We make plastic and electronic assemblies on our own lines, with our own toolroom, and supply companies that stage outdoor drone light shows. Their crews lose most of the evening to setting out aircraft and changing batteries. We want a light show performance quadcopter that carries one coloured light, with a portable tray from which it starts, to which it returns, and where it recharges unattended, facing either way.

A set is one tray with six places and five aircraft; the sixth place receives a stray. One aircraft has guards for rehearsals near people. Many sites have no mains. Trays travel stacked with everything aboard, held by the crews' 38 mm over-straps with side-release sockets. We can pay for tooling, but assembly labour must stay low.

| Need | Target or limit |
|---|---|
| Volume | 6,000 sets a year |
| Aircraft mass | 620 g at most |
| Aircraft size with guards | 350 x 350 x 145 mm at most |
| Aircraft supply, for our service equipment | 14.4 V nominal |
| Show flight | 15 min, landing with 20% charge |
| Light, electrical power | 20 W in flashes, 10 W steady |
| Wind during a show | 8 m/s |
| Sink rate after total power failure | 6.5 m/s at most |
| Spacing in formation | 1.6 m |
| Landing error the tray corrects | 15 mm in any direction |
| Recharge after a show | 90 min at most |
| Recharges of all five without mains | 3 |
| Tray footprint | 1,500 x 800 mm at most |
| Six loaded trays, stacked | 1,000 mm high at most |
| Complete set | 13 kg at most |
| Weather, aircraft | IP54 |
| Factory cost of a set | 2,400 euros |

## Design

**Fifteen minutes from four cells**

I size the flight at the mass limit. 620 g weighs 6.1 N. Four 127 mm rotors sweep 0.051 m², so the ideal hover power is 6.1^1.5 / √(2 × 1.225 × 0.051), about 43 W. With 0.55 for the rotors and 0.7 for motors and drivers, I expect 111 W from the battery. Fifteen minutes take 28 Wh, the light at 12 W another 3 Wh, and the electronics about 1 Wh.

The 14.4 V supply means four lithium-ion cells in series. At 3 Ah they hold 43 Wh, which leaves about 26%. Cells of 2.5 Ah would leave about 12%. Rotors of 102 mm need a quarter more power and would leave about 11%. Rotors of 152 mm, with the same gaps, would bring the width over the guards to about 366 mm. So it is 127 mm, on a 162 mm square.

That square leaves 35 mm between neighbouring rotor discs. Four cells side by side would make a box 74 x 65 mm in the middle, where the boards must go. I put two 18650 cells, one above the other, in each end of a fuselage 34 mm wide. It fits between the discs, as do the hub and two side booms, and of the hull only the arms with their motor pods lie in the flow.

Each rotor needs about 19 W at its shaft. At an estimated 11,700 rpm that is 0.016 N m. A bought 1804 outrunner gives 0.022 N m continuously and 0.04 N m at the driver's limit, so twice the hover thrust, at about 0.032 N m, is within reach in gusts. It drives the propeller directly, on two 2 x 5 x 2.5 mm ball bearings. A reducer would add mass and solve nothing.

**One moulding that carries the loads**

At 30,000 aircraft a year, the cost aim rules out an airframe of carbon tubes and clamped joints; carbon would also screen the antennas. The lower shell is one PA6-GF30 moulding with arms, booms and motor pods. At twice hover thrust a rotor lifts 3 N, about 87 mm from the arm's root. The open lower channel alone has a section modulus of more than 100 mm³ there, so the stress stays below 3 MPa. Stiffness and hard landings matter more than flight loads.

The upper shell is PC-ABS and closes with fourteen screws from below. Both shells need slides for the fuselage's open ends. In the seam, 1 mm foam is squeezed to 0.65 mm. The pods can't be sealed round turning motors, so they drain, and each motor's leads pass a grommet in a bulkhead.

Each guard is one PA6-GF30 rail round two rotors. It clears the blade tips by about 3.5 mm, so a bent guard must be replaced before flight. The rails end 156 mm apart at nose and tail, where people can still reach the blades; these gaps must be closed before any rehearsal near people.

**Light below, sky above**

The light hangs under the hub, where the audience sees it. Its board is pressed through a thermal pad against a die-cast A380 collar with fins in the open air. A plastic housing would trap the heat. The opal polycarbonate diffuser below spreads the light.

A spacing of 1.6 m is too fine for ordinary satellite positioning. I use a carrier-phase receiver with a ceramic patch antenna on top of the hub, under polycarbonate.

After a power failure only a parachute will do. 0.3 m² with a drag coefficient of 0.75, usual for a flat round canopy, gives √(2 × 6.1 / (1.225 × 0.3 × 0.75)), or 6.7 m/s, so the canopy must grow to at least 0.32 m². It lies in a well above the antenna, because fabric lets the signal through. A gas cartridge drives a piston that pushes off the lid and throws out the canopy. The firing circuit has its own energy store. The riser ends at a steel pin in the ring under the cover. Opening at 20 m/s then pulls with 0.5 × 1.225 × 20² × 0.32 × 0.75, or about 59 N before any opening shock, which passes through the cover's foot and its four screws into the upper shell.

**Finding the nest, and the charge**

A flat pad would leave alignment to the autopilot. I let the aircraft's shape do the work. The light enters a funnel whose upper edge is 73 mm wide fore and aft and 78 mm at the sides; the diffuser's lower end is about 38 mm wide, which allows 17 to 20 mm of error. The keel then settles into two V cradles, which also correct the heading.

Wireless charging would put a coil on every aircraft and waste box energy as heat. I choose gilded brass pads under the boom tips and spring contacts in the nest. The contact blades are 16 mm wide and the pads 6 mm, so small offsets don't matter. A rectifier on board accepts either heading.

The springs are limited by the aircraft's weight. Four plungers at 1 N and four signal pins at 0.15 N push up with 4.6 N. An aircraft without guards weighs about 5.1 N, so only 0.5 N holds it down. The springs' tolerance alone could use that up, so softer ones must be chosen.

A show's 32 Wh is 2.2 Ah. At 2.1 A that takes 63 minutes, plus the taper at the end. Five aircraft need about 160 Wh a round. A removable 21.6 V, 30 Ah box holds 648 Wh. If 85% arrives, that is 3.4 rounds; one parallel string fewer gives 2.9. Two cones centre the box before its blades meet, one way round only.

**A tray that two people can stack**

The tray is expanded polypropylene, hollow underneath. Formed sheet would need a frame; a solid block of this outline, 95 mm high, would hold about 94 litres of foam. The foam is 750 mm wide and the two columns of nests are 314 mm apart, for the sake of the aircraft with guards. At 716 and 310 mm its guards would have only about 3 mm to the rim and 14 mm to the neighbour's propellers, and it would have to be set in by hand. The ABS nest guides take the wear. Ribs underneath are notched for the rim of the next tray, which gives a pitch of 133 mm. Trays are stacked end for end, so that each box enters a pocket above. Two webbing straps pass under the tray and end in plugs for the over-straps.

**Wiring and assembly**

Four boards stand on one 30.5 mm hole pattern, and the receiver board sits above them. The battery board lies level with the seam, so the cells' tabs are soldered straight to it. A keyed connector joins it to the motor board. Three leads run in each arm to a plug, so a motor can be changed without soldering. The booms carry charging leads, signal wires and antenna cables. In the tray, wires run in covered channels, and each nest has its own switch and fuse.

Pads, switch and seals go into the lower shell first, then motors, lamp, motor board, battery, flight board and upper shell. Receiver and parachute follow. Propellers go on last, after the motor test. A worn cell means changing the whole soldered pack, which I accept for its low mass and few joints.

**Check**

- Volume: moulded, cast, stamped and die-cut pieces suit 6,000 sets, but capacity and low labour aren't shown; with 63 screws in each aircraft without guards, assembly must be timed.
- Aircraft mass: met on estimate, 550 g with guards; to be weighed.
- Aircraft size: met, about 304 x 316 x 130 mm.
- Supply: met, 14.4 V.
- Flight: calculated at about 26% left at 620 g; to be tested.
- Light: designed for 24 W in flashes and 12 W steady; cooling to be tested.
- Wind: torque is in hand; to be tested.
- Sink rate: calculated at 6.3 m/s for the estimated 550 g, but 6.7 at 620 g, against 6.5; the larger canopy isn't in the model yet. To be tested, with the opening shock, the height needed for opening and the grip of the cover's screws.
- Spacing: to be tested, also with the metal cartridge beside the antenna.
- Landing error: 17 mm along the fuselage and 20 mm across it by geometry; sliding home to be tested. Guards reach 152 mm from the aircraft's middle and propellers 144 mm. That leaves the guards 375 - 48 - 157 - 152 = 18 mm to the tray's rim and 314 - 152 - 144 = 18 mm to the neighbour's propellers, so the aircraft with guards has room for the same error.
- Recharge: 63 minutes plus taper; to be tested, with contact on the softer springs. Unattended, a burning cell could light the foam tray; a barrier or flame-retardant foam has to be worked out.
- Recharges without mains: calculated at 3.4; to be tested.
- Footprint: met, about 1,325 x 753 mm over flap and buckles.
- Stack: met, 5 × 133 + 209 = 874 mm. Nothing in the model holds the aircraft down on the road yet; the trays need a hold-down.
- Set mass: met on estimate, 5 × 0.55 + 8.75 = 11.5 kg.
- IP54: to be tested.
- Cost: not costed; a priced parts list is due before release. The one-piece lower shell, identical motors and plugged leads serve it.

Another weak spot remains outside the table. Away from its tray the aircraft stands on four small feet under the diffuser and will tip over, possibly with its propellers turning, which could hurt people. It can't be released without a wider stance, within the limits of mass and height, and nests with openings for it that still allow the 15 mm landing error. The model still lacks the wider stance and the nests with these openings.

design.py (build123d, millimetres) builds the pieces and their assembly, and ends with product, the parts list, where each made piece names the folder of its shop programs. Its other words: bodies: what moves as one, the first standing still; joins: how the copies of a body hold; joints: a tree, each at 0 in the pose drawn; loose: taken away before the rest moves; cables: drawn only; order: each copy with the way it comes from, and how far; show: about six seconds of the product at work; yearly: how many are made in a year; spec: the ratings, loads, sizes and flows of such a product; drives: what moves each axis; balances: it walks, flies, swims or balances; harnesses: wires and cables with their ends, holds and runs, cut to length. Part 1 of 3:

FILE: design.py
"""Light show quadcopter with its charging tray: one aircraft in flight and four in their nests."""
from functools import cache
from math import atan, cos, degrees, dist, hypot, pi, radians, sin, tan

from build123d import *


# ---- Aircraft. Its origin is the middle of the hub on the seam of the shells; x runs along the fuselage.
DRAFT = 1
WALL = 1.2
PLAY = 0.1
PAD_CORNER = 3
GASKET_T, GASKET_W, GASKET_INSET, GASKET_ROOM, SEAM_LEDGE = 1, 1.8, 0.2, 0.65, 2.9  # closed-cell foam in the seams, squeezed 35%
LIP_INSET, LIP_H = GASKET_INSET + GASKET_W + PLAY, 0.6  # the gaskets are laid against this lip
DIAGONALS = (45, 135, 225, 315)
BOTH_ENDS = (0, 180)
ROTOR_SPACING = 162
ARM_REACH = hypot(ROTOR_SPACING, ROTOR_SPACING) / 2

# Half sections as (half width, z) from the bottom up; arms and booms by their distance from the middle.
HUB_BOTTOM, HUB_TOP = -25, 22
HUB = [(32, HUB_BOTTOM), (32.5, -14), (40, 0), (33.5, 14), (32.5, HUB_TOP)]
KEEL_Z = 26
FUSELAGE = [(3.5, -KEEL_Z), (11, -18), (17, 0), (11, 18), (3.5, KEEL_Z)]
FUSELAGE_END, CAP_DEPTH, CAP_WALL = 92, 3, 1.3
ARM = {28: [(7.5, -13), (14, 0), (7, 13)], 108: [(4, -7.5), (8, 0), (4, 5)]}
BOOM_FLOOR, BOOM_TIP = -8.5, 122
BOOM = {28: [(5, -12), (9.5, 0), (5, 9)], 62: [(5, BOOM_FLOOR), (9, 0), (4.5, 7)],
        116: [(4.5, BOOM_FLOOR), (8.5, 0), (4.5, 5.5)], BOOM_TIP: [(3.5, -3.5), (5.5, 0), (3.5, 3)]}
FLOOR_OPENING, ROOF_OPENING = 34, 50

# Thread-forming screws of 2 and 1.7 mm: pilot, clearance hole, head pocket, boss.
PILOT, CLEAR, HEAD_POCKET, BOSS = 1.6, 2.3, 4.2, 4.5
SMALL_PILOT, SMALL_CLEAR, SMALL_POCKET = 1.35, 1.9, 3.6
FUSELAGE_SCREWS = [(x, y) for x in (-85, -42, 42, 85) for y in (-12.7, 12.7)]
FUSELAGE_SEAT, SCREW_L, PILOT_L = -2, 8, 8.6
ARM_SCREW, BOOM_SCREW, LIMB_SEAT, LIMB_JOINT = 80, 92, -4, -2.5
CAP_SCREW_Z, CAP_BOSS_LENGTH, CAP_GASKET_W = 22, PILOT_L - CAP_WALL, 1.5
CAP_SPIGOT, CAP_SPIGOT_L, CAP_NOTCH = [(2.8, -24.4), (9.6, -17.2), (13.8, 0), (9.6, 17.2), (2.8, 24.4)], 3, 5

POD_D, POD_BOTTOM, POD_TOP, POD_DECK = 25.5, -8, 6, 1.6
BULKHEAD, BULKHEAD_T, GROMMET_HOLE, GROMMET_BORE, GROMMET_RIM, ARM_DRAIN = 60, 1, 5, 2.6, 2.5, 2
VENT_X, VENT_HOLE, VENT_D = 63, 2, 5  # pressure vent in the keel
SWITCH_ANGLE, SWITCH_Z, SWITCH_SLOT = -53, -22, (5.2, 1.8)
SWITCH_SEAT, SWITCH_BODY, SWITCH_SLIDER, SWITCH_THROW = 30.2, (9, 3.6, 3.4), (1.8, 1.4, 2.4), 1.5

# Outrunner 1804: four M2 on a 12 circle, and a T-mount for the propeller.
MOTOR_HOLES, T_MOUNT, T_MOUNT_PILOT = 12, 5, 1.5
BELL_D, BELL_BOTTOM, BELL_JOINT, BELL_TOP, PROP_SEAT = 22, 6.3, 13.5, 15.5, 16.5
STATOR_D, STATOR_Z, STACK, TEETH, TOOTH, MAGNETS, AIR_GAP = 18, 7.5, 4, 12, 1.2, 14, 0.25
BASE_D, BASE_T, TUBE_D, TUBE_TOP, LEAD_Z = 20, 4, 7, 13, 1.6
SHAFT_D, BEARING_D, BEARING_W, BEARING_LEVELS = 2, 5, 2.5, (1.5, 10.5)  # bearing MR52ZZ

# Propeller 5 x 3 inch; the blade as (radius, chord in plan, thickness, rise of its middle)
PROP_PITCH, PROP_STEEPEST, PROP_HUB_D, PROP_HUB_H, BLADE_EDGE = 76, 22, 10.5, 3.5, 0.8
BLADE = [(4, 6.4, 1.75, 0), (12, 9, 2, 0.8), (22, 13.5, 1.5, 1.6), (33, 14.5, 1.4, 1.7), (44, 13, 1.3, 1.5), (54, 10, 1.2, 1.4), (63.5, 5, 1.1, 1.3)]
GATE_LUG_R, GATE_LUG_D, GATE_LUG_H = 5.6, 2, 2.2  # a lug under each blade's root; one takes the gate, whose stub then hangs beside the bell's seat

# Guard: one half of the rail's middle line, from the boom's post round a rotor.
RAIL = [(14, 111), (29, 135), (62, 156), (101, 156), (131, 136), (150, 100), (150, 78)]
RAIL_Z, RAIL_H, RAIL_W, RAIL_FLAT, STRUT_W = 18, 4.4, 3.4, 1.8, 3.9
FOOT_D, FOOT_T, FOOT_SPIGOT, FOOT_SCREW = 26.5, 3, 1, 8.5
POST_W, POST_TOP, POST_SCREW_Z, TAB_W, TAB_T, TAB_BOTTOM = 4.4, 15.5, 11, 6, 2.6, 7.5
POST_FACE = RAIL[0][1] - TAB_T / 2

PAD_Y, PAD_L, PAD_W, PAD_T, PAD_RECESS = 107, 15, 6, 1.5, 0.4
BLOCK_Y, BLOCK_TOP, BLOCK_TIP, BLOCK_BOTTOM = 77, (9, 15), (7, 12.5), -19
PIN_D, PIN_PITCH, PIN_TIP, PIN_TAIL = 2, 7, -22, -6
AERIAL_Y, AERIAL_L, AERIAL_W, AERIAL_T = 49, 22, 6, 0.3

CELL_D, CELL_L, CELL_X, CELL_Z, CRADLES = 18.4, 65, 27, 9.7, (53, 74)  # flat-topped 18650 cells
CRADLE_D, CELL_CAP, CELL_RING = 18.9, 8, (18, 9, 0.25)  # the cradles take the largest cell, 18.6
STRIP_T, STRIP_W, STRIP_BEND, TAB_FOOT, TAB_LEG, LINK_L, LINK_EAR = 0.3, 7, 0.3, 5, 12, 27, 7.3
CELL_PAD, CELL_SPACER = (8, 28, 2), (56, 8, 1.5)
THERMISTOR_D, THERMISTOR_L, THERMISTOR_X, THERMISTOR_ANGLE = 2, 4, -44, 40  # a bead on the rear lower cell, away from the charger's heat

# Board stack on the 30.5 square of flight controllers, turned to lie between arms and cells
STACK_R, STACK_ANGLE, STANDOFF_H, STANDOFF_STUD, BOARD_HOLE = hypot(30.5, 30.5) / 2, 22.5, 10, 6, 2.2
BOARD_R, BOARD_FLAT, POWER_BOARD_T, THIN_BOARD_T = 29, 26, 1.6, 1.2
DAMPER_D, DAMPER_HOLE, DAMPER_FLANGE, SHOULDER_D, SHOULDER_L, SHOULDER_THREAD = 6, 4, 1.5, 3, 3.8, 4
BATTERY_BOARD_Z = -POWER_BOARD_T / 2
MOTOR_BOARD_Z = BATTERY_BOARD_Z - STANDOFF_H - POWER_BOARD_T
STANDOFF_LEVELS = (MOTOR_BOARD_Z - STANDOFF_H, MOTOR_BOARD_Z + POWER_BOARD_T, BATTERY_BOARD_Z + POWER_BOARD_T)
DAMPER_Z = STANDOFF_LEVELS[-1] + STANDOFF_H
FLIGHT_BOARD_Z = DAMPER_Z + (SHOULDER_L - THIN_BOARD_T) / 2
FLIGHT_BOARD_R, FLIGHT_BOARD_FLAT, LINK_ANGLE, LINK_EDGE = 27, 24, 335, 19.5
HEADER_L, HEADER_W, HEADER_FLOOR, HEADER_TIPS, HEADER_H, HEADER_PITCH, HEADER_KEY = 19, 5, 2.5, 6.5, 8.5, 2, (5, 2.5)
STACK_BLADES = [(x, 0) for x in (8, 5.5, -5.5, -8)]
STACK_PINS = [((1.5 - k) * HEADER_PITCH, side * HEADER_PITCH / 2) for k in range(4) for side in (1, -1)]
STACK_PADS = [(x, y, 2, 8) for x, y in STACK_BLADES] + [(x, 2.1 * y, 1, 2.8) for x, y in STACK_PINS]

# Sockets and pads on the boards, and their nets from pin 1 on
MOTOR_PINS_R, LINK_SOCKET_R, SWITCH_SOCKET_R, TAB_PAD_X, AERIAL_SOCKET_H = 18.3, 16, 25.3, 23.4, 1.25
MOTOR_PEGS = (7.18, 5, 1.7)  # of a three-way Nano-Fit header: ahead of its pins, apart, across
LAMP_SOCKET, DOCK_SOCKET, AERIAL_SOCKET, HEAD_SOCKET, RECEIVER_SOCKET, LOOM_SOCKET = (-1, -20.5), (1.5, 20.5), (-2.5, 20), (-14, -3), (-3, -12.5), (25, 20)
CONTROL = ["PWM1", "PWM2", "PWM3", "PWM4", "STOP", "SDA", "SCL"]
STACK_BUS = ["VBAT", "VBAT", "GND", "GND", *CONTROL, "+3V3"]
FLIGHT_BUS = ["+3V3", *CONTROL, "DOCK", "HOLD", "GND"]
RECEIVER_BUS = ["+3V3", "GNSS_TX", "GNSS_RX", "SDA", "SCL", "ARM", "PPS", "GND"]
LAMP_BUS = ["VLAMP", "VLAMP", "SDA", "SCL", "GND", "GND"]
THERMISTOR_BUS = ["TS", "CELL0"]
PHASES, CLOCKWISE = "CBA", (True, False, True, False)

SINK_R, SINK_BOTTOM, SINK_DRUM, SINK_FINS, SINK_FIN, LAMP_SEAT, SINK_OPENING = 35, -32, 30.3, 56, 1.5, -33, 18
LAMP_BOARD_R, LAMP_BOARD_T, THERMAL_PAD_T, DIFFUSER_SCREW_R, DIFFUSER_THREAD = 27, 1, 0.3, 32.5, 1.6
DIFFUSER = [(30, -40), (26.8, -51.5), (21.7, -62)]
DIFFUSER_BOTTOM, DIFFUSER_FLAT, DIFFUSER_SEAT, DIFFUSER_FEET_R, DIFFUSER_FEET_H, DIFFUSER_FEET_ANGLE = -67, 15.5, -34, 13.5, 1.5, -25
LAMP_SEAL, COVER_SEAL, SEAL_CORD, SEAL_ROOM = 58, 54, 1, 0.8  # O-rings

RING_R, RING_TOP, RING_BASE, RING_RIBS, RING_OPENING = 34, 28, 2, 44, 37
COVER_TOP, COVER_R, COVER_SCREW_R, COVER_SCREW_ANGLE, COVER_SEAT, LID_TOP, LID_WALL = 57, 26.6, 30.4, -55, 29.2, 61, 1.4
WELL_R, WELL_FLOOR, CARTRIDGE_X, CARTRIDGE_D, RISER_Y = 25.4, 44.6, 19, 7, -21.5  # parachute well
CARTRIDGE_HOLE, LID_SEAL, LID_CORD, LID_GROOVE, LID_BORE = 9, 48, 1.5, (1.2, 2.2), 45.8
CARTRIDGE_L, CARTRIDGE_PINS, HOLDER_H, LID_LIP = 9, 2.5, 2.6, (10, 1.4)
PISTON_Z, PISTON_TOP, PISTON_WALL, PISTON_R = 46.1, 53.4, 0.9, WELL_R - 0.3
RISER_D, RISER_HOLE, RISER_PIN = 1.5, 3, (2, 10)
RECEIVER_R, RECEIVER_Z, RECEIVER_SCREW_R, PATCH = 25, 33, 21.5, 25

# ---- Tray, about the middle of its underside.
TRAY_W, TRAY_L, TRAY_CORNER, TRAY_EDGE = 750, 1320, 70, 5  # the guards clear the rim by 18
TRAY_FRONT = -TRAY_L / 2
STEP_Z, LEDGE_Z, RIM_Z, DECK_Z = 69, 95, 142, 100
LEDGE_W, RIM_INSET, RIM_W, CORNER_STEP, SIDE_NOTCH = 24, 39, 9, 62, 44
TUNNEL_X, TUNNEL_W, TUNNEL_H, TUNNEL_SLOPE = 183, 166, 27, 15
BAY_W, BAY_Z, BAY_SLOPE = 336, 120, 20
RIDGE_W, RIDGE_TOP_W, RIDGE_L, RIDGE_Z = 84, 10, 300, 117
# The tray is hollow underneath. Its ribs are notched for the rim of the tray below, so that trays stack 133 apart, clear of the aircraft;
# with their boxes fitted they are stacked end for end, each box in a pocket of the tray above
SKIN, SKIRT, RIB, CROSS_RIBS, END_FOOT, RIM_SEAT, STACK_PLAY = 11, 15, 13, (-500, -335, -170, 0, 170, 335, 500), 70, 9, 2
NEST_X, NEST_ROWS, NEST_Z = 157, (-262, 78, 418), 114
NESTS = [(side * NEST_X, y) for y in NEST_ROWS for side in (1, -1)]
HOVER = (442, -885, 548)

# Nest guide, in the frame of the aircraft that it holds.
GUIDE_W, GUIDE_L, GUIDE_WALL, GUIDE_BOTTOM = 214, 256, 2, -30
PEAK_X, PEAK_Y, PEAK_Z, SADDLE_X, SADDLE_Z = (76, 86), 46, 13, 56, -14
FUNNEL_R, FUNNEL_BOTTOM, FUNNEL_SLOPE = 35.1, -36, 10  # it reaches below the lamp's rim
TOWER, TOWER_TOP, CONTACT_BODY, PLUNGER, DOCK_STRIP, GUIDE_SCREW = (32, 26), -15, (18, 12, 8), (16, 2.6), (20, 16, 0.5), (70, 75)
GUIDE_BED = NEST_Z + GUIDE_BOTTOM
CHANNEL_X, CHANNEL_W, CHANNEL_FLOOR, CHANNEL_COVER, COVER_OFFSET, DETOUR_X = 58, 12, 46, (40, 80, 2), 9, 243
BRANCH_FLOOR = 68
LAMP_WELL_D, LAMP_WELL_END, DRAIN_D, FOAM_SCREW_D, FOAM_SCREW_L, FOAM_PILOT, FOAM_CLEAR = 80, 56, 10, 6, 24, 4.5, 6.6

STRAP_Y, STRAP_W, STRAP_T, STRAP_LEG, STRAP_TAIL, STRAP_FOLD, STRAP_BEND = 335, 38, 1.5, 81, 52, 185, 2.5
GROOVE_W, GROOVE_DEPTH, GROOVE_ROOF, STRAP_SCREW = 58, 5, 12, 61

SEAT_W, SEAT_L, SEAT_WALL, SEAT_BOTTOM, SEAT_FRONT, SEAT_TOP, SEAT_BED = 160, 192, 2.5, 42, 71, 87, 66
SEAT_SCREWS = [(x, y) for x in (-62, 62) for y in (76, 112)]
INLET_Z, INLET_SCREWS, INLET_FLANGE, INLET_MOUTH, INLET_PITCH, INLET_PIN, FLAP_T, FLAP_REACH = 63.5, 28, (38, 14, 2), (17, 8), 9, 4, 1.5, 26.5
INLET_BODY = (19, 10, 12)
CHARGE_LAMP, CHARGE_LAMP_D = (15, 36, 75), 5
FUSE_BOARD, FUSE_BOARD_HOLES, FUSE_BOARD_Z, PLUG_HOLE = (100, 60), (90, 50), 54, 2
PLUG, PLUG_GASKET, PLUG_GASKET_ROOM, KERB = (28, 12), (38, 22, 2), 1.4, (33, 17, 4)

# Power box, about the middle of its underside.
BOX_L, BOX_W, BOX_CORNER, BOX_H, BOX_SEAM, BOX_WALL, BOX_DRAFT, BOX_CHAMFER = 280, 114, 14, 143, 118, 2.5, 0.6, 5
BOX_SETBACK = 118
BOX_SCREWS = [(x, y) for x in (-105, -35, 35, 105) for y in (-51, 51)] + [(x, y) for x in (-134, 134) for y in (-33, 33)]
BOX_SCREW_SEAT, BOX_BOSS_H, BOX_PILOT, BOX_CLEAR = 138, 12.5, 2.3, 3.2
PANEL_W, PANEL_H, PANEL_T, PANEL_Z, PANEL_SLOTS, PANEL_SLOT, PANEL_SLOT_PITCH, PANEL_SLOT_DROP = 56, 47, 1, 94, 6, (4, 8), 8, 17
GRIP_L, GRIP_W, HANDLE, HANDLE_SCREWS, HANDLE_SEAT = 130, 72, (214, 25, 2), 160, 137
GRIP_DEPTH, HANDLE_TRAVEL, HANDLE_SLOT = 26, 12, 5.4  # 20 free under the strap, and 50 once its ends have slid in
PACK, PACK_Z, PACK_PAD, PACK_OUTLET, SOCKET, BLADE_PITCH = (236, 74, 90), 21, (110, 40, 5), (88, -4), (30, 14, 17), 14
PACK_MOUTH = BOX_SEAM - 4
SOCKET_SCREWS, SOCKET_SEAT, SOCKET_FLANGE, WASHER, WASHER_NECK = 46, 9, 2, (12, 3.2, 0.8), (5, 2.3)
KEYS, KEY_D, KEY_FOOT, KEY_H, KEY_TAPER = [(-60, 30), (60, 30)], 15, 9, 18, 26  # they centre the box before its plug meets, one way round only


# ---- Plain shapes that the pieces are built from.
def lean(height, draft=DRAFT):
    return abs(height) * tan(radians(draft))


def polar(radius, angle):
    return radius * cos(radians(angle)), radius * sin(radians(angle))


def both_sides(half):
    """The anticlockwise outline whose right half is given from the bottom up."""
    return [*half, *[(-u, v) for u, v in reversed(half)]]


def shifted(points, left, closed=True):
    """The line that runs at a distance to the left of the given one, with mitred corners."""
    ring = [points[-1], *points, points[0]] if closed else points
    normals = [((a[1] - b[1]) / dist(a, b), (b[0] - a[0]) / dist(a, b)) for a, b in zip(ring, ring[1:])]
    if not closed:
        normals = [normals[0], *normals, normals[-1]]
    moved = []
    for (u, v), m, n in zip(points, normals, normals[1:]):
        mitre = left / (1 + m[0] * n[0] + m[1] * n[1])
        moved.append((u + (m[0] + n[0]) * mitre, v + (m[1] + n[1]) * mitre))
    return moved


def band(line, start, end):
    """The outline of a strip that lies between two distances to the left of a line."""
    return shifted(line, start, False) + shifted(line, end, False)[::-1]


def faceted(plane, outlines):
    """A solid ruled through outlines, each at its distance from the plane."""
    with BuildPart() as solid:
        for distance, outline in outlines.items():
            with BuildSketch(plane.offset(distance)):
                Polygon(*outline, align=None)
        loft(ruled=True)
    return solid.part


def prism(plane, outline, start, end):
    with BuildPart() as solid:
        with BuildSketch(plane.offset(start)):
            Polygon(*outline, align=None)
        extrude(amount=end - start, dir=plane.z_dir)
    return solid.part


def turned(*profile):
    """A profile of (radius, z) revolved about z."""
    with BuildPart() as solid:
        with BuildSketch(Plane.XZ):
            Polygon(*profile, align=None)
        revolve(axis=Axis.Z)
    return solid.part


def peg(d, start, end, draft=DRAFT):
    """A boss or core pin, d across at z = start, that narrows toward z = end."""
    return turned((0, start), (d / 2, start), (d / 2 - lean(end - start, draft), end), (0, end))


def rod(d, start, end):
    return peg(d, start, end, 0)


def tube(outer, bore, start, end):
    return turned((bore / 2, start), (outer / 2, start), (outer / 2, end), (bore / 2, end))


def block(width, length, start, end, draft=DRAFT, corner=0):
    """A rib, pad or pocket, width x length at z = start, that narrows toward z = end."""
    with BuildPart() as solid:
        for z, less in sorted([(start, 0), (end, lean(end - start, draft))]) if draft else [(start, 0)]:
            with BuildSketch(Plane.XY.offset(z)):
                if corner:
                    RectangleRounded(width - 2 * less, length - 2 * less, corner - less)
                else:
                    Rectangle(width - 2 * less, length - 2 * less)
        if draft:
            loft(ruled=True)
        else:
            extrude(amount=end - start)
    return solid.part


def layer(bottom, top):
    return block(2 * TRAY_L, 2 * TRAY_L, bottom, top, 0)


def around(angles, *places):
    """Each place, turned about z to each of the angles."""
    return [Rot(0, 0, angle) * place for angle in angles for place in places]


def stack_posts(z, tilt=0):
    return around([STACK_ANGLE + 90 * k for k in range(4)], Pos(STACK_R, 0, z) * Rot(tilt, 0, 0))


def cover_posts(z=0):
    return around([COVER_SCREW_ANGLE + 90 * k for k in range(4)], Pos(COVER_SCREW_R, 0, z))


def receiver_posts(z=0):
    return around([COVER_SCREW_ANGLE + 120 * k for k in range(3)], Pos(RECEIVER_SCREW_R, 0, z))


UPSIDE_DOWN = Rot(180, 0, 0)
LINK_SOCKET = polar(LINK_SOCKET_R, LINK_ANGLE)
ALONG_X = Location(Plane.YZ)
PODS = around(DIAGONALS, Pos(ARM_REACH, 0, 0))
LIMB_SCREWS = around(DIAGONALS, Pos(ARM_SCREW, 0, 0)) + around(BOTH_ENDS, Pos(0, BOOM_SCREW, 0))
CAP_SCREWS = around(BOTH_ENDS, *[Pos(FUSELAGE_END, 0, z) * ALONG_X for z in (-CAP_SCREW_Z, CAP_SCREW_Z)])
GROMMETS = around(DIAGONALS, Pos(BULKHEAD, 0, GASKET_ROOM / 2) * ALONG_X)
SWITCH_PLACE = Rot(0, 0, SWITCH_ANGLE) * Pos(SWITCH_SEAT, 0, SWITCH_Z) * ALONG_X
POST_SCREWS = around(BOTH_ENDS, Pos(0, POST_FACE + TAB_T - lean(RAIL_Z - POST_SCREW_Z), POST_SCREW_Z) * Rot(-90, 0, 0))


# ---- Airframe.
@cache
def hull(inset=0.0):
    """Hub, fuselage, arms and booms as one solid; with an inset, the room inside them."""
    def section(half):
        return shifted(both_sides(half), inset)

    hub = section(HUB)[:len(HUB)]
    with BuildPart() as body:
        add(prism(Plane.YZ, section(FUSELAGE), -FUSELAGE_END, FUSELAGE_END))
        add(peg(2 * (RING_R + 0.3 + inset), HUB_TOP - inset, 2 * KEEL_Z, -20), mode=Mode.SUBTRACT)
        add(peg(2 * (SINK_R + 0.3 + inset), HUB_BOTTOM + inset, -2 * KEEL_Z, -20), mode=Mode.SUBTRACT)
        add(turned((0, hub[0][1]), *hub, (0, hub[-1][1])))
        with PolarLocations(0, 4, DIAGONALS[0]):
            add(faceted(Plane.YZ, {reach: section(half) for reach, half in ARM.items()}))
        with PolarLocations(0, 2, 90):
            add(faceted(Plane.YZ, {min(reach, BOOM_TIP - inset): section(half) for reach, half in BOOM.items()}))
    return body.part


@cache
def ledge_opening(inset=SEAM_LEDGE, draft=DRAFT):
    """The drafted opening inside the ledge that carries the lower shell's gaskets."""
    def section(half):
        width, flare = max(u for u, _ in half) - inset, lean(KEEL_Z, draft)
        return [(width - flare, -KEEL_Z), (width + flare, KEEL_Z)]

    hub = section(HUB)
    with BuildPart() as opening:
        add(prism(Plane.YZ, both_sides(section(FUSELAGE)), -FUSELAGE_END - 1, FUSELAGE_END + 1))
        add(turned((0, hub[0][1]), *hub, (0, hub[-1][1])))
        with PolarLocations(0, 4, DIAGONALS[0]):
            add(faceted(Plane.YZ, {reach: both_sides(section(half)) for reach, half in ARM.items()}))
        with PolarLocations(0, 2, 90):
            add(faceted(Plane.YZ, {min(reach, BOOM_TIP - inset): both_sides(section(half)) for reach, half in BOOM.items()}))
    return opening.part


def shell_ribs(side):
    """Cell cradles, arm bulkheads and end cap bosses of the upper (1) or lower (-1) shell"""
    seat = CRADLE_D / 2
    with BuildPart() as ribs:
        with Locations(*around(BOTH_ENDS, *[Pos(x, 0, 0) for x in CRADLES])):
            add(block(1.4, 40, side * KEEL_Z, side * 7, 0.7))
        with BuildSketch(Plane.YZ):
            with Locations((0, side * (CELL_Z + CELL_D / 2 - seat))):
                Circle(seat)
        extrude(amount=FUSELAGE_END, both=True, mode=Mode.SUBTRACT)
        add(prism(Plane.YZ, both_sides([(seat - 0.3, side * (CELL_Z + 2)), (seat + 1.5, 0)]), -FUSELAGE_END, FUSELAGE_END), mode=Mode.SUBTRACT)
        with PolarLocations(BULKHEAD, 4, DIAGONALS[0]):
            add(block(BULKHEAD_T, 30, max(side, 0) * GASKET_ROOM, side * 12, -0.6))
        with Locations(*GROMMETS):
            Cylinder(GROMMET_HOLE / 2, 4, mode=Mode.SUBTRACT)
        with PolarLocations(FUSELAGE_END, 2):
            add(block(2 * CAP_BOSS_LENGTH, 4.2, side * KEEL_Z, side * (CAP_SCREW_Z - 2.2)))
    return ribs.part


def gasket_lip():
    """The lip on the inner edge of the lower shell's ledge, as far as the gaskets run"""
    with BuildPart() as lip:
        add(ledge_opening(LIP_INSET, -DRAFT))
        add(layer(0, LIP_H), mode=Mode.INTERSECT)
        add(ledge_opening(), mode=Mode.SUBTRACT)
        add(block(2 * (FUSELAGE_END - CAP_DEPTH), 2 * BOOM_TIP, -1, 1, 0), mode=Mode.INTERSECT)
        with PolarLocations(BULKHEAD - GASKET_W + 40, 4, DIAGONALS[0]):
            add(block(80, 32, -1, 2, 0), mode=Mode.SUBTRACT)
        with Locations(*FUSELAGE_SCREWS):
            add(block(BOSS + 0.5, 2 * BOSS, -1, 2, 0), mode=Mode.SUBTRACT)
    return lip.part


def switch_slot(beyond=4):
    """It leaves the switch's seat square to the fuselage, the way that its slide draws."""
    with BuildPart() as slot:
        for z in (0, beyond):
            with BuildSketch(Plane.XY.offset(z)):
                with Locations(((1 - z) * tan(radians(90 + SWITCH_ANGLE)), 0)):
                    Rectangle(*[side + 2 * lean(z) for side in SWITCH_SLOT])
        loft(ruled=True)
    return slot.part


@cache
def make_lower_shell():
    with BuildPart() as pod:
        radius = POD_D / 2
        add(turned((0, POD_BOTTOM), (radius - 0.15, POD_BOTTOM), (radius, 0), (radius - 0.1, POD_TOP), (0, POD_TOP)))
    with BuildPart() as pod_room:
        add(peg(POD_D - 2 * WALL - 0.2, POD_BOTTOM, -POD_DECK))
        with PolarLocations(FOOT_SCREW + 2, 2, 90):
            add(block(BOSS + 4, BOSS, 0, POD_BOTTOM + FOOT_SPIGOT, corner=2), mode=Mode.SUBTRACT)
        with PolarLocations(FOOT_SCREW, 2, 90):
            add(peg(PILOT + PLAY, POD_BOTTOM, 0.5, 0.6))
        add(peg(POD_D - 2 * WALL, POD_TOP, 0))
        with PolarLocations(MOTOR_HOLES / 2, 4, 45):
            add(rod(CLEAR, -POD_DECK, 0))
        add(rod(BEARING_D, -POD_DECK, 0))  # drain
        with Locations((-radius, 0, 0)):
            add(block(6, 5.2, POD_TOP, 0))  # way for the motor leads
    with BuildPart() as inside:
        add(shell_ribs(-1))
        with Locations(*FUSELAGE_SCREWS):
            add(peg(HEAD_POCKET + 2.2, -KEEL_Z, 1, 0.6))
        with Locations(*LIMB_SCREWS):
            add(peg(HEAD_POCKET + 2.4, -12, LIMB_JOINT + 1.2))
            add(peg(BOSS - 0.3, LIMB_JOINT, 0, -5), mode=Mode.SUBTRACT)  # locates the upper shell's boss
        with Locations(*stack_posts(0)):
            add(peg(6, HUB_BOTTOM, STANDOFF_LEVELS[0]))
        with PolarLocations(SWITCH_SEAT, 1, SWITCH_ANGLE):  # seat of the power switch, between two cheeks
            add(block(2.2, SWITCH_BODY[0] + 2.6, HUB_BOTTOM, SWITCH_Z + 2.4))
        with PolarLocations(SWITCH_SEAT - 2, 1, SWITCH_ANGLE):
            add(block(4, SWITCH_BODY[0] + 2 * PLAY, HUB_BOTTOM + WALL, 0, -0.6), mode=Mode.SUBTRACT)
    with BuildPart() as room:
        add(hull(WALL))
        add(ledge_opening(), mode=Mode.INTERSECT)
        add(inside.part, mode=Mode.SUBTRACT)
    with BuildPart() as shell:
        add(hull())
        split(bisect_by=Plane.XY, keep=Keep.BOTTOM)
        add(room.part, mode=Mode.SUBTRACT)
        add(gasket_lip())
        with Locations(SWITCH_PLACE):
            add(switch_slot(), mode=Mode.SUBTRACT)
        with Locations(*PODS):
            add(pod.part)
            add(pod_room.part, mode=Mode.SUBTRACT)
        add(screw_pockets(), mode=Mode.SUBTRACT)
        with Locations(*FUSELAGE_SCREWS, *LIMB_SCREWS, *stack_posts(0)):
            add(rod(CLEAR, -KEEL_Z, 1), mode=Mode.SUBTRACT)
        add(rod(FLOOR_OPENING, -KEEL_Z, 0), mode=Mode.SUBTRACT)
        with Locations((VENT_X, 0, -KEEL_Z)):
            Cylinder(VENT_HOLE / 2, 4 * WALL, mode=Mode.SUBTRACT)
        with PolarLocations(BULKHEAD + 2, 4, DIAGONALS[0]):
            add(rod(ARM_DRAIN, -KEEL_Z, 0), mode=Mode.SUBTRACT)  # rain that enters by the pod leaves here
        with Locations(*around(BOTH_ENDS, Pos(0, PAD_Y, BOOM_FLOOR))):
            add(pad_recess(), mode=Mode.SUBTRACT)
            Cylinder(2, 4 * WALL, mode=Mode.SUBTRACT)
        with Locations(*around(BOTH_ENDS, Pos(0, BLOCK_Y, BOOM_FLOOR))):
            Cylinder(SMALL_CLEAR / 2, 4 * WALL, mode=Mode.SUBTRACT)
            with GridLocations(0, PIN_PITCH, 1, 2):
                Cylinder(PIN_D / 2 + PLAY, 4 * WALL, mode=Mode.SUBTRACT)
        with Locations(*CAP_SCREWS):
            add(rod(SMALL_PILOT, -CAP_BOSS_LENGTH, 0), mode=Mode.SUBTRACT)
    return shell.part


def screw_pockets(grow=0.0):
    """The pockets in the lower shell that take the heads of its screws."""
    with BuildPart() as pockets:
        with Locations(*FUSELAGE_SCREWS):
            add(peg(HEAD_POCKET + 2 * grow, FUSELAGE_SEAT + grow, -KEEL_Z - 1, -0.6))
        with Locations(*LIMB_SCREWS):
            add(peg(HEAD_POCKET + 2 * grow, LIMB_SEAT + grow, -KEEL_Z - 1, -0.6))
    return pockets.part


def pad_recess():
    return block(PAD_W + 2 * PLAY, PAD_L + 2 * PLAY, -PAD_RECESS, PAD_RECESS, 0, 1.5)


def gasket_relief(more=0.0):
    """The upper shell stands back for the gaskets, except on the arms beyond their bulkheads."""
    with BuildPart() as relief:
        add(layer(-1, GASKET_ROOM + more))
        with PolarLocations(BULKHEAD + GASKET_W / 2 + PLAY + 40, 4, DIAGONALS[0]):
            add(block(80, 32, -1, 2, 0), mode=Mode.SUBTRACT)
    return relief.part


@cache
def make_upper_shell():
    with BuildPart() as inside:
        add(shell_ribs(1))
        with Locations(*FUSELAGE_SCREWS):
            add(peg(BOSS - 0.3, 0, KEEL_Z, -0.6))
        with Locations(*[(x, y * 1.25) for x, y in FUSELAGE_SCREWS]):
            add(block(2.4, 5, GASKET_ROOM, KEEL_Z, -0.6))  # ties each boss to the wall
        add(hull(WALL / 2), mode=Mode.INTERSECT)
    with BuildPart() as limb_bosses:
        with Locations(*LIMB_SCREWS):
            add(peg(BOSS, 12, LIMB_JOINT))
        add(hull(WALL / 2), mode=Mode.INTERSECT)
    with BuildPart() as post:
        for z, width, depth in ((2, POST_W, 11), (POST_TOP, POST_W - 0.6, 6.5)):
            with BuildSketch(Plane.XY.offset(z)):
                with Locations((0, POST_FACE + lean(RAIL_Z - z) - depth / 2)):
                    Rectangle(width, depth)
        loft()
    with BuildPart() as shell:
        add(hull())
        with PolarLocations(0, 2):
            add(post.part)
        add(hull(WALL), mode=Mode.SUBTRACT)
        split(bisect_by=Plane.XY, keep=Keep.TOP)
        add(gasket_relief(), mode=Mode.SUBTRACT)
        add(inside.part)
        add(limb_bosses.part)
        with Locations(*[(x, y, FUSELAGE_SEAT) for x, y in FUSELAGE_SCREWS], *[place * Pos(0, 0, LIMB_SEAT) for place in LIMB_SCREWS]):
            add(peg(PILOT + PLAY, 0, PILOT_L, 0.6), mode=Mode.SUBTRACT)
        with Locations(*cover_posts()):
            add(peg(4, HUB_TOP - WALL / 2, HUB_TOP - 6))
            add(rod(SMALL_PILOT, HUB_TOP - 5.3, HUB_TOP), mode=Mode.SUBTRACT)
        add(rod(ROOF_OPENING, 0, KEEL_Z), mode=Mode.SUBTRACT)
        with Locations(*PODS):
            add(peg(POD_D + 2 * PLAY, 0, 2 * POD_TOP, -DRAFT), mode=Mode.SUBTRACT)
        with Locations(*CAP_SCREWS):
            add(rod(SMALL_PILOT, -CAP_BOSS_LENGTH, 0), mode=Mode.SUBTRACT)
        with Locations(*POST_SCREWS):
            add(post_pilot(), mode=Mode.SUBTRACT)
    return shell.part


def post_pilot(beyond=0):
    return rod(SMALL_PILOT, -PILOT_L, beyond)


def cap_body(inset, depth):
    outline = both_sides(FUSELAGE)
    return faceted(Plane.XY, {GASKET_ROOM: shifted(outline, inset), depth: shifted(outline, inset + 0.5)})


def cap_spigot(inset, root, draft):
    outline = both_sides(CAP_SPIGOT)
    return faceted(Plane.XY, {z: shifted(outline, inset + lean(root - z, draft)) for z in (-CAP_SPIGOT_L, root)})


def make_end_cap():
    with BuildPart() as cap:
        add(cap_body(0, CAP_DEPTH))
        add(cap_spigot(0, GASKET_ROOM, DRAFT))  # locates the cap, and keeps it flat on its gasket between the screws
        add(cap_spigot(WALL, CAP_DEPTH - CAP_WALL, -DRAFT), mode=Mode.SUBTRACT)
        fillet(cap.faces().filter_by(Plane.XY).sort_by(Axis.Z)[-2].edges(), WALL / 2)
        add(block(CAP_NOTCH, 2 * KEEL_Z, 0, -CAP_SPIGOT_L, -15), mode=Mode.SUBTRACT)  # leads onto the shells' bosses
        with GridLocations(0, 2 * CAP_SCREW_Z, 1, 2):
            add(peg(SMALL_POCKET + 2.2, CAP_DEPTH - 1, GASKET_ROOM))
            add(peg(SMALL_POCKET + 1.3, CAP_WALL, 0))  # the screw clamps here, past the gasket
            add(peg(SMALL_POCKET, CAP_WALL, CAP_DEPTH, -DRAFT), mode=Mode.SUBTRACT)
            Hole(SMALL_CLEAR / 2)
    return cap.part


def gasket(outline, *openings):
    with BuildPart() as foam:
        with BuildSketch():
            Polygon(*outline, align=None)
            for opening in openings:
                Polygon(*opening, align=None, mode=Mode.SUBTRACT)
        extrude(amount=GASKET_T, dir=(0, 0, 1))
    return foam.part


def arm_seam(side):
    """The seam on the front left arm's left (1) or right (-1), from the hub to the bulkhead and in to the grommet."""
    (root, wide), (tip, narrow) = [(reach, half[1][0]) for reach, half in ARM.items()]
    start, end = HUB[2][0] - 2.4, BULKHEAD + GASKET_INSET + GASKET_W / 2
    line = [(reach, wide + (narrow - wide) * (reach - root) / (tip - root)) for reach in (start, end)] + [(end, (GROMMET_HOLE + GROMMET_RIM) / 2 - 0.2)]
    return [polar(hypot(u, v), DIAGONALS[0] + side * degrees(atan(v / u))) for u, v in line]


def fuselage_gasket_outline():
    return band([(FUSELAGE_END, FUSELAGE[2][0]), *arm_seam(-1)], GASKET_INSET, GASKET_INSET + GASKET_W)


def boom_gasket_outline():
    boom = [(half[1][0], max(reach, HUB[2][0] - 1)) for reach, half in BOOM.items()]
    return band(both_sides(arm_seam(1)[::-1] + boom), GASKET_INSET, GASKET_INSET + GASKET_W)


def cap_gasket_outlines():
    return both_sides(FUSELAGE), shifted(both_sides(FUSELAGE), CAP_GASKET_W)


def make_fuselage_gasket():
    return gasket(fuselage_gasket_outline())


def make_boom_gasket():
    return gasket(boom_gasket_outline())


def make_cap_gasket():
    return gasket(*cap_gasket_outlines())


def strut_places():
    """Where each strut of a guard leaves its pod, and how far it reaches to the rail."""
    half = ROTOR_SPACING / 2
    side_reach, end_reach = RAIL[2][1] - half, RAIL[-1][0] - half
    return [(Pos(way * half, half, 0) * Rot(0, 0, angle), reach) for way in (1, -1) for angle, reach in ((90, side_reach), (90 - 90 * way, end_reach))]


def strut_top(reach):
    return [(POD_D / 2 + 0.3, -1), (reach - 32, -1.2), (reach - 3.5, 7.3), (reach - 2.1, 9.5)]


def strut(reach):
    bottom, pod = POD_BOTTOM - FOOT_T + 0.2, POD_D / 2
    underside = [(reach + 1.5, RAIL_Z), (reach + 1.3, 7.5), (reach - 1, 4), (reach - 31, -5.5), (pod + 13, POD_BOTTOM - 0.3), (pod + 7, bottom)]
    root = [(pod - 2, bottom), (pod - 2, POD_BOTTOM - PLAY), (pod + PLAY, POD_BOTTOM - PLAY)]
    with BuildPart() as arm:
        add(prism(Plane.XZ, [*strut_top(reach), (reach - 1.9, RAIL_Z), *underside, *root], -STRUT_W, STRUT_W))
        add(block(4 * reach, STRUT_W, RAIL_Z, bottom - 1, 0.6), mode=Mode.INTERSECT)
        flare = [(pod - 1.7, -5), (pod + 6.8, -1.2), (pod + 6.8, 1.2), (pod - 1.7, 5)]  # spreads the root over the foot
        add(faceted(Plane.XY, {bottom + PLAY: shifted(flare, 0.2), POD_BOTTOM - 2 * PLAY: flare}))
    return arm.part


@cache
def make_guard():
    line = [(-x, y) for x, y in reversed(RAIL)] + RAIL
    flat, waist = (band(line, -width / 2, width / 2) for width in (RAIL_FLAT, RAIL_W))
    sole, spigot = POD_BOTTOM - FOOT_T, POD_BOTTOM + FOOT_SPIGOT
    spigot_r = POD_D / 2 - WALL - 0.25
    with BuildPart() as foot:
        add(turned((0, sole), (FOOT_D / 2 - 0.8, sole), (FOOT_D / 2 - 0.1, sole + 0.8), (FOOT_D / 2, POD_BOTTOM), (spigot_r, POD_BOTTOM),
                   (spigot_r - 0.3, spigot), (spigot_r - 1.3, spigot), (spigot_r - 1.5, sole + WALL), (0, sole + WALL)))
        Hole(1.5)  # drain
        with PolarLocations(FOOT_SCREW - 0.6, 2, 90):
            add(peg(5.4, spigot, sole + 1, -25))
        with PolarLocations(FOOT_SCREW, 2, 90):
            add(peg(HEAD_POCKET, sole + 2, sole, -DRAFT), mode=Mode.SUBTRACT)
            Hole(CLEAR / 2)
    with BuildPart() as guard:
        add(faceted(Plane.XY.offset(RAIL_Z), {-RAIL_H / 2: flat, 0: waist, RAIL_H / 2: flat}))
        for place, reach in strut_places():
            with Locations(place):
                add(strut(reach))
        with Locations(*PODS[:2]):
            add(foot.part)
        with Locations((0, RAIL[0][1])):
            add(block(TAB_W, TAB_T, RAIL_Z, TAB_BOTTOM))
            add(block(SMALL_CLEAR, 2 * TAB_T, POST_SCREW_Z + 1, 0, -DRAFT), mode=Mode.SUBTRACT)
    return guard.part


def make_charging_pad():
    with BuildPart() as pad:
        with BuildSketch():
            RectangleRounded(PAD_W, PAD_L, PAD_T)
        extrude(amount=PAD_T)
    return pad.part


def make_signal_block():
    with BuildPart() as housing:
        for z, size in ((BLOCK_BOTTOM, BLOCK_TIP), (BOOM_FLOOR, BLOCK_TOP)):
            with BuildSketch(Plane.XY.offset(z)):
                RectangleRounded(*size, 1)
        loft()
        with GridLocations(0, PIN_PITCH + 0.8, 1, 2):
            add(block(6, 4.4, BOOM_FLOOR, BLOCK_BOTTOM + 3, 4), mode=Mode.SUBTRACT)
        with GridLocations(0, PIN_PITCH, 1, 2):
            add(rod(PIN_D + 0.15, BLOCK_BOTTOM, BOOM_FLOOR), mode=Mode.SUBTRACT)
        add(peg(SMALL_PILOT + PLAY, BOOM_FLOOR, BOOM_FLOOR + WALL - PILOT_L, 0.6), mode=Mode.SUBTRACT)
    return housing.part


def make_signal_pin():
    barrel = PIN_D / 2
    return turned((0, PIN_TIP), (0.4, PIN_TIP), (0.8, PIN_TIP + 0.5), (0.8, BLOCK_BOTTOM - 0.6), (1.4, BLOCK_BOTTOM - 0.6), (1.4, BLOCK_BOTTOM),
                  (barrel, BLOCK_BOTTOM), (barrel, BLOCK_BOTTOM + 3), (barrel - 0.1, BLOCK_BOTTOM + 3.5), (barrel - 0.1, PIN_TAIL), (0, PIN_TAIL))


def make_power_switch():
    """About the face that is glued to its seat; the slider stands at ON."""
    with BuildPart() as switch:
        add(block(*SWITCH_BODY[:2], -SWITCH_BODY[2], 0, 0))
        with Locations((SWITCH_THROW / 2, 0)):
            add(block(*SWITCH_SLIDER[:2], 0, SWITCH_SLIDER[2], 0, 0.3))
    return switch.part


def make_link_antenna():
    return block(AERIAL_W, AERIAL_L, 0, AERIAL_T, 0, 1)


def make_pressure_vent():
    return rod(VENT_D, 0, 0.3)


def grommet(outer, hole, bore, groove, flange):
    half = [(hole / 2, groove / 2), (outer / 2, groove / 2), (outer / 2, groove / 2 + flange - 0.4), (outer / 2 - 0.4, groove / 2 + flange), (bore / 2, groove / 2 + flange)]
    return turned(*half, *[(r, -z) for r, z in reversed(half)])


def make_arm_grommet():
    return grommet(GROMMET_HOLE + GROMMET_RIM, GROMMET_HOLE + 0.3, GROMMET_BORE, BULKHEAD_T, 1.2)


# ---- Rotor drive.
def make_motor_base():
    lower, upper = BEARING_LEVELS
    with BuildPart() as base:
        with BuildSketch():
            Circle(BASE_D / 2)
            with PolarLocations(BASE_D / 2, 3, -90, 270):
                Circle(4, mode=Mode.SUBTRACT)
            with PolarLocations(MOTOR_HOLES / 2, 4, 45):
                Circle(1, mode=Mode.SUBTRACT)
        extrude(amount=BASE_T)
        add(rod(TUBE_D + 1, 0, STATOR_Z))
        add(rod(TUBE_D, 0, TUBE_TOP))
        add(rod(BEARING_D, 0, lower + BEARING_W), mode=Mode.SUBTRACT)
        add(rod(BEARING_D, upper, TUBE_TOP), mode=Mode.SUBTRACT)
        Hole(BEARING_D / 2 - 0.4)
    return base.part


def make_motor_stator():
    with BuildPart() as stator:
        with BuildSketch(Plane.XY.offset(STATOR_Z)):
            Circle(STATOR_D / 2)
            Circle(STATOR_D / 2 - 0.6, mode=Mode.SUBTRACT)
            with PolarLocations(STATOR_D / 2, TEETH, 180 / TEETH):
                Rectangle(3, 1, mode=Mode.SUBTRACT)
            with PolarLocations(6.5, TEETH):
                Rectangle(4.2, TOOTH)
            Circle(TUBE_D / 2 + 1.2)
            Circle(TUBE_D / 2, mode=Mode.SUBTRACT)
        extrude(amount=STACK)
    return stator.part


def make_motor_winding():
    with BuildPart() as coil:
        with BuildSketch(Plane.YZ.offset(5)):
            with Locations((0, STATOR_Z + STACK / 2)):
                turns = Rectangle(TOOTH + 1.3, STACK + 2.4)
                chamfer(turns.vertices(), 0.7)
                Rectangle(TOOTH, STACK, mode=Mode.SUBTRACT)
        extrude(amount=3.2)
    with BuildPart() as winding:
        add(tube(12.4, 10.6, STATOR_Z - 1.8, STATOR_Z - 0.8))  # the wires that link the coils
        with PolarLocations(0, TEETH):
            add(coil.part)
    return winding.part


def make_motor_bearing():
    return tube(BEARING_D, SHAFT_D, 0, BEARING_W)


def make_motor_magnet_ring():
    iron = BELL_D / 2 - 0.6
    with BuildPart() as ring:
        add(tube(BELL_D, 2 * iron, BELL_BOTTOM, BELL_JOINT))
        with BuildSketch(Plane.XY.offset(STATOR_Z - 0.5)):
            with PolarLocations(STATOR_D / 2 + AIR_GAP, MAGNETS):
                Rectangle(1.3, 3.2, align=(Align.MIN, Align.CENTER))
        extrude(amount=STACK + 1)
    return ring.part


def make_motor_bell():
    """The bell's spoked cap with its shaft and the shaft's retaining ring."""
    with BuildPart() as bell:
        add(turned((0, BELL_JOINT), (BELL_D / 2, BELL_JOINT), (BELL_D / 2, BELL_TOP - 0.6), (BELL_D / 2 - 0.6, BELL_TOP), (4.5, BELL_TOP), (4.5, PROP_SEAT), (0, PROP_SEAT)))
        with PolarLocations(7.4, 6):
            Hole(2.3)
        with GridLocations(T_MOUNT, 0, 2, 1):
            Hole(1)
        add(rod(SHAFT_D - 0.02, 0.4, BELL_JOINT))
        add(rod(SHAFT_D + 0.8, TUBE_TOP + 0.05, BELL_JOINT))
        add(rod(SHAFT_D + 1, 0.9, BEARING_LEVELS[0] - 0.05))
        add(rod(T_MOUNT_PILOT, PROP_SEAT, PROP_SEAT + 3))
    return bell.part


def blade_stations():
    """Each section of a blade: its plane, half chord, slope, thickness and middle height."""
    return [(Plane.YZ.offset(radius), chord / 2, min(PROP_PITCH / (2 * pi * radius), tan(radians(PROP_STEEPEST))), thick, PROP_HUB_H / 2 + rise)
            for radius, chord, thick, rise in BLADE]


@cache
def make_propeller_ccw():
    edge = BLADE_EDGE / 2
    with BuildPart() as blade:
        for plane, half, slope, thick, z in blade_stations():
            lead, trail, crest = z + half * slope, z - half * slope, z + 0.2 * half * slope
            with BuildSketch(plane):
                with BuildLine():
                    Spline((-half, trail - edge), (0.2 * half, crest - edge), (half, lead - edge))
                    Line((half, lead - edge), (half, lead + edge))
                    Spline((half, lead + edge), (0.2 * half, crest + thick - edge), (-half, trail + edge))
                    Line((-half, trail + edge), (-half, trail - edge))
                make_face()
        loft()
    with BuildPart() as propeller:
        add(peg(PROP_HUB_D, 0, PROP_HUB_H))
        with PolarLocations(0, 2, 90):
            add(blade.part)
        with PolarLocations(GATE_LUG_R, 2, 90):
            add(peg(GATE_LUG_D, GATE_LUG_H, 0))
        Hole(T_MOUNT_PILOT / 2 + 0.03)
        with GridLocations(T_MOUNT, 0, 2, 1):
            Hole(1.05)
    return propeller.part


def make_propeller_cw():
    with BuildPart() as propeller:
        add(make_propeller_ccw())
        mirror(about=Plane.YZ, mode=Mode.REPLACE)
    return propeller.part


# ---- Battery
def make_cell():
    can, cap, crimp, shoulder = CELL_D / 2, CELL_CAP / 2, 6.5, CELL_L - CELL_RING[2]
    return turned((0, 0), (can - 0.4, 0), (can, 0.5), (can, shoulder - 0.5), (can - 0.4, shoulder), (crimp, shoulder), (crimp, shoulder - 1.2),
                  (cap + 0.4, shoulder - 1.2), (cap, CELL_L), (0, CELL_L))


def make_cell_ring():
    """Keeps the strip on the plus pole off the can's shoulder."""
    return tube(*CELL_RING[:2], CELL_L - CELL_RING[2], CELL_L)


def make_cell_tab():
    with BuildPart() as tab:
        with BuildSketch(Plane.XZ) as side:
            Polygon((-TAB_FOOT, 0), (0, 0), (0, TAB_LEG), (-STRIP_T, TAB_LEG), (-STRIP_T, STRIP_T), (-TAB_FOOT, STRIP_T), align=None)
            fillet(side.vertices().sort_by_distance((-STRIP_T, STRIP_T))[0], STRIP_BEND)
            fillet(side.vertices().sort_by_distance((0, 0))[0], STRIP_BEND + STRIP_T)
        extrude(amount=STRIP_W / 2, both=True)
    return tab.part


def link_outline():
    side, end, ear = STRIP_W / 2, LINK_L / 2, -LINK_EAR - 1.5
    return [(side, -end), (side, end), (-side, end), (-side, 1.5), (ear, 1.5), (ear, -1.5), (-side, -1.5), (-side, -end)]


def make_cell_link():
    with BuildPart() as link:
        with BuildSketch() as blank:
            Polygon(*link_outline(), align=None)
            fillet(blank.vertices(), 1)
        extrude(amount=STRIP_T)
    return link.part


def soft_pad(width, length, thickness):
    return block(width, length, 0, thickness, 0, PAD_CORNER)


def make_cell_pad():
    return soft_pad(*CELL_PAD)


def make_cell_spacer():
    return soft_pad(*CELL_SPACER)


def make_cell_thermistor():
    with BuildPart() as bead:
        add(rod(THERMISTOR_D, 0, THERMISTOR_L))
        fillet(bead.edges().sort_by(Axis.Z)[-1], 0.8)
    return bead.part


# ---- Boards and what carries them
def round_board(radius, flats, thickness, hole, places):
    with BuildPart() as board:
        with BuildSketch():
            Circle(radius)
            if flats:
                Rectangle(2 * flats[0], 2 * flats[1], mode=Mode.INTERSECT)
            with Locations(*places):
                Circle(hole / 2, mode=Mode.SUBTRACT)
        extrude(amount=thickness)
    return board.part


def make_motor_board():
    with BuildPart() as board:
        add(round_board(BOARD_R, (BOARD_FLAT - 1, BOARD_FLAT - 1), POWER_BOARD_T, BOARD_HOLE, stack_posts(0)))
        with PolarLocations(MOTOR_PINS_R + MOTOR_PEGS[0], 4, DIAGONALS[0]):
            with GridLocations(0, MOTOR_PEGS[1], 1, 2):
                Hole(MOTOR_PEGS[2] / 2)
    return board.part

def make_battery_board():
    return round_board(BOARD_R, (BOARD_FLAT, BOARD_FLAT), POWER_BOARD_T, BOARD_HOLE, stack_posts(0))


def make_flight_board():
    with BuildPart() as board:
        add(round_board(FLIGHT_BOARD_R, (FLIGHT_BOARD_FLAT, FLIGHT_BOARD_FLAT), THIN_BOARD_T, DAMPER_HOLE, stack_posts(0)))
        with PolarLocations(LINK_EDGE + 10, 1, LINK_ANGLE):
            add(block(20, 16, 0, THIN_BOARD_T, 0, 1.5), mode=Mode.SUBTRACT)  # the lead to the battery board passes here
    return board.part


def make_lamp_board():
    return round_board(LAMP_BOARD_R, None, LAMP_BOARD_T, BOARD_HOLE, stack_posts(0))


def make_thermal_pad():
    with BuildPart() as pad:
        add(round_board(LAMP_BOARD_R, None, THERMAL_PAD_T, CLEAR, stack_posts(0)))
        Hole(SINK_OPENING / 2)
    return pad.part


def make_receiver_board():
    return round_board(RECEIVER_R, None, THIN_BOARD_T, BOARD_HOLE, [*receiver_posts(), Pos(0, RISER_Y, 0)])


def make_standoff():
    with BuildPart() as standoff:
        with BuildSketch():
            RegularPolygon(2, 6, major_radius=False)
        extrude(amount=STANDOFF_H)
        add(rod(2, -STANDOFF_STUD, 0))
        add(rod(2, STANDOFF_H - STANDOFF_STUD, STANDOFF_H), mode=Mode.SUBTRACT)
    return standoff.part


def make_damper():
    return grommet(DAMPER_D, DAMPER_HOLE, SHOULDER_D, THIN_BOARD_T, DAMPER_FLANGE)


def make_shoulder_screw():
    with BuildPart() as screw:
        add(pan_screw(2, SHOULDER_L + SHOULDER_THREAD, 5.5, 1.6, 0.24))
        add(rod(SHOULDER_D, -SHOULDER_L, 0))
    return screw.part


def stack_contacts(top):
    with BuildPart() as contacts:
        with Locations(*STACK_BLADES):
            add(block(0.6, 3.4, HEADER_FLOOR, top, 0))
        with Locations(*STACK_PINS):
            add(block(0.5, 0.5, HEADER_FLOOR, top, 0))
    return contacts.part


def make_stack_header():
    """A reversed socket stands with its key on the shroud, 2 above the contacts."""
    with BuildPart() as header:
        add(block(HEADER_L + 2.4, HEADER_W + 2.4, 0, HEADER_H, 0))
        add(block(HEADER_L + 2 * PLAY, HEADER_W + 2 * PLAY, HEADER_FLOOR, HEADER_H, 0), mode=Mode.SUBTRACT)
        add(block(HEADER_L + 2 * PLAY, HEADER_W + 2 * PLAY, HEADER_H - 1, HEADER_H, -30), mode=Mode.SUBTRACT)
        with Locations(HEADER_KEY):
            add(block(3.2, 4, HEADER_FLOOR, HEADER_H, 0), mode=Mode.SUBTRACT)
        add(stack_contacts(HEADER_TIPS))
    return header.part


def make_stack_socket():
    with BuildPart() as socket:
        add(block(HEADER_L, HEADER_W, HEADER_FLOOR, STANDOFF_H, 0))
        with Locations(HEADER_KEY):
            add(block(2.4, 2.4, HEADER_FLOOR, STANDOFF_H, 0))
        add(stack_contacts(HEADER_TIPS + 0.5), mode=Mode.SUBTRACT)
    return socket.part


# ---- Lamp.
@cache
def make_heat_sink(stock=0.0):
    """The ribbed collar; with stock, as it is cast."""
    seal, shoulder, flange, floor = LAMP_SEAL / 2, HUB_BOTTOM - SEAL_ROOM, SINK_BOTTOM + WALL, LAMP_SEAT + 1.5
    with BuildPart() as sink:
        add(turned((SINK_OPENING / 2, LAMP_SEAT - stock), (seal - 0.3, LAMP_SEAT - stock), (seal, SINK_BOTTOM), (SINK_R, SINK_BOTTOM), (SINK_R - 0.1, flange),
                   (SINK_DRUM + 0.2, flange), (SINK_DRUM, shoulder), (seal, shoulder), (seal - 0.1, HUB_BOTTOM), (seal - 1.2, HUB_BOTTOM),
                   (seal - 1.5, floor + 0.8), (seal - 2.3, floor), (SINK_OPENING / 2 + 0.2, floor)))
        with PolarLocations(SINK_R - 2.6, SINK_FINS, DIAGONALS[0]):
            add(block(4.9, SINK_FIN, flange, shoulder, 2))
        with PolarLocations(DIFFUSER_SCREW_R - 0.1, 4, DIAGONALS[0]):
            add(block(4.8, 7.4, flange, shoulder, 2))
        with Locations(*stack_posts(0)):
            add(peg(5.4, floor, HUB_BOTTOM, 3))
        if not stock:
            with Locations(*stack_posts(0)):
                Hole(1)
            with PolarLocations(DIFFUSER_SCREW_R, 4, DIAGONALS[0]):
                Hole(DIFFUSER_THREAD / 2)
    return sink.part


def diffuser_cup(inset):
    """The cup below the rim, as a solid."""
    wall = shifted([*DIFFUSER, (DIFFUSER_FLAT + 3.3, DIFFUSER_BOTTOM + 1.3)], -inset, False)
    bottom = DIFFUSER_BOTTOM + inset
    with BuildPart() as cup:
        with BuildSketch(Plane.XZ):
            with BuildLine():
                Spline(*wall)
                TangentArc((DIFFUSER_FLAT, bottom), wall[-1], tangent=(1, 0))
                Polyline((DIFFUSER_FLAT, bottom), (0, bottom), (0, SINK_BOTTOM), (wall[0][0] + 0.25, SINK_BOTTOM), wall[0])
            make_face()
        revolve(axis=Axis.Z)
    return cup.part


def make_diffuser():
    with BuildPart() as coring:  # keeps the rim's wall even
        add(turned((31.6, SINK_BOTTOM), (31.7, SINK_BOTTOM - 1.5), (33.6, SINK_BOTTOM - 1.5), (33.7, SINK_BOTTOM)))
        with PolarLocations(DIFFUSER_SCREW_R, 4, DIAGONALS[0]):
            add(peg(6, SINK_BOTTOM - 2, SINK_BOTTOM), mode=Mode.SUBTRACT)
    with BuildPart() as diffuser:
        add(diffuser_cup(0))
        add(turned((0, SINK_BOTTOM), (SINK_R, SINK_BOTTOM), (SINK_R - 0.3, SINK_BOTTOM - 2.3), (29, SINK_BOTTOM - 8), (0, SINK_BOTTOM - 8)))
        with PolarLocations(DIFFUSER_FEET_R, 4, DIFFUSER_FEET_ANGLE):
            add(peg(4.5, DIFFUSER_BOTTOM + 0.5, DIFFUSER_BOTTOM - DIFFUSER_FEET_H, 20))
        add(diffuser_cup(WALL), mode=Mode.SUBTRACT)
        add(coring.part, mode=Mode.SUBTRACT)
        add(rod(LAMP_SEAL + 2.6, SINK_BOTTOM - SEAL_ROOM, SINK_BOTTOM), mode=Mode.SUBTRACT)
        with PolarLocations(DIFFUSER_SCREW_R, 4, DIAGONALS[0]):
            add(peg(SMALL_POCKET, DIFFUSER_SEAT, DIFFUSER_SEAT - 8, -DRAFT), mode=Mode.SUBTRACT)
            Hole(SMALL_CLEAR / 2)
    return diffuser.part


def o_ring(bore, cord=SEAL_CORD):
    with BuildPart() as ring:
        Torus((bore + cord) / 2, cord / 2)
    return ring.part


def make_lamp_seal():
    return o_ring(LAMP_SEAL)


def make_cover_seal():
    return o_ring(COVER_SEAL)


def make_lid_seal():
    return o_ring(LID_SEAL, LID_CORD)


# ---- Antenna head.
def make_ribbed_ring():
    seal, base, spigot = COVER_SEAL / 2, HUB_TOP + RING_BASE, ROOF_OPENING / 2 - 2 * PLAY
    with BuildPart() as ring:
        add(turned((RING_OPENING / 2, HUB_TOP - 1), (spigot - 0.3, HUB_TOP - 1), (spigot, HUB_TOP), (RING_R, HUB_TOP), (RING_R - 0.1, base), (seal + 2, base),
                   (seal + 1.9, RING_TOP), (seal - 0.15, RING_TOP), (seal - 0.4, RING_TOP + 2), (seal - 1.4, RING_TOP + 2), (seal - 1.6, HUB_TOP + 1), (RING_OPENING / 2 + 0.1, HUB_TOP + 1)))
        add(tube(COVER_SEAL + 2.4, COVER_SEAL - 0.4, HUB_TOP, HUB_TOP + SEAL_ROOM), mode=Mode.SUBTRACT)
        with PolarLocations(RING_R - 3, RING_RIBS, COVER_SCREW_ANGLE):
            add(block(5.4, 2, base, RING_TOP, 3))
        with Locations(*cover_posts()):
            add(peg(4.4, base, RING_TOP))
            add(peg(SMALL_CLEAR, HUB_TOP, RING_TOP, -DRAFT), mode=Mode.SUBTRACT)
        with Locations(*receiver_posts()):
            add(peg(BOSS, HUB_TOP, RECEIVER_Z))
            add(peg(PILOT + 0.05, RECEIVER_Z, HUB_TOP + 1.5, 0.6), mode=Mode.SUBTRACT)
        with Locations((0, RISER_Y)):
            add(block(RISER_PIN[1] + 3, 6, HUB_TOP, HUB_TOP + 3.5, corner=1.5))  # the eye of the parachute's riser goes round a pin under this boss
            add(block(RISER_PIN[1] + 0.4, RISER_PIN[0] + PLAY, HUB_TOP - 1, HUB_TOP - 1 + RISER_PIN[0]), mode=Mode.SUBTRACT)
            add(block(RISER_D + 0.7, 4.4, HUB_TOP - 1, RING_TOP, -DRAFT, 1), mode=Mode.SUBTRACT)
    return ring.part
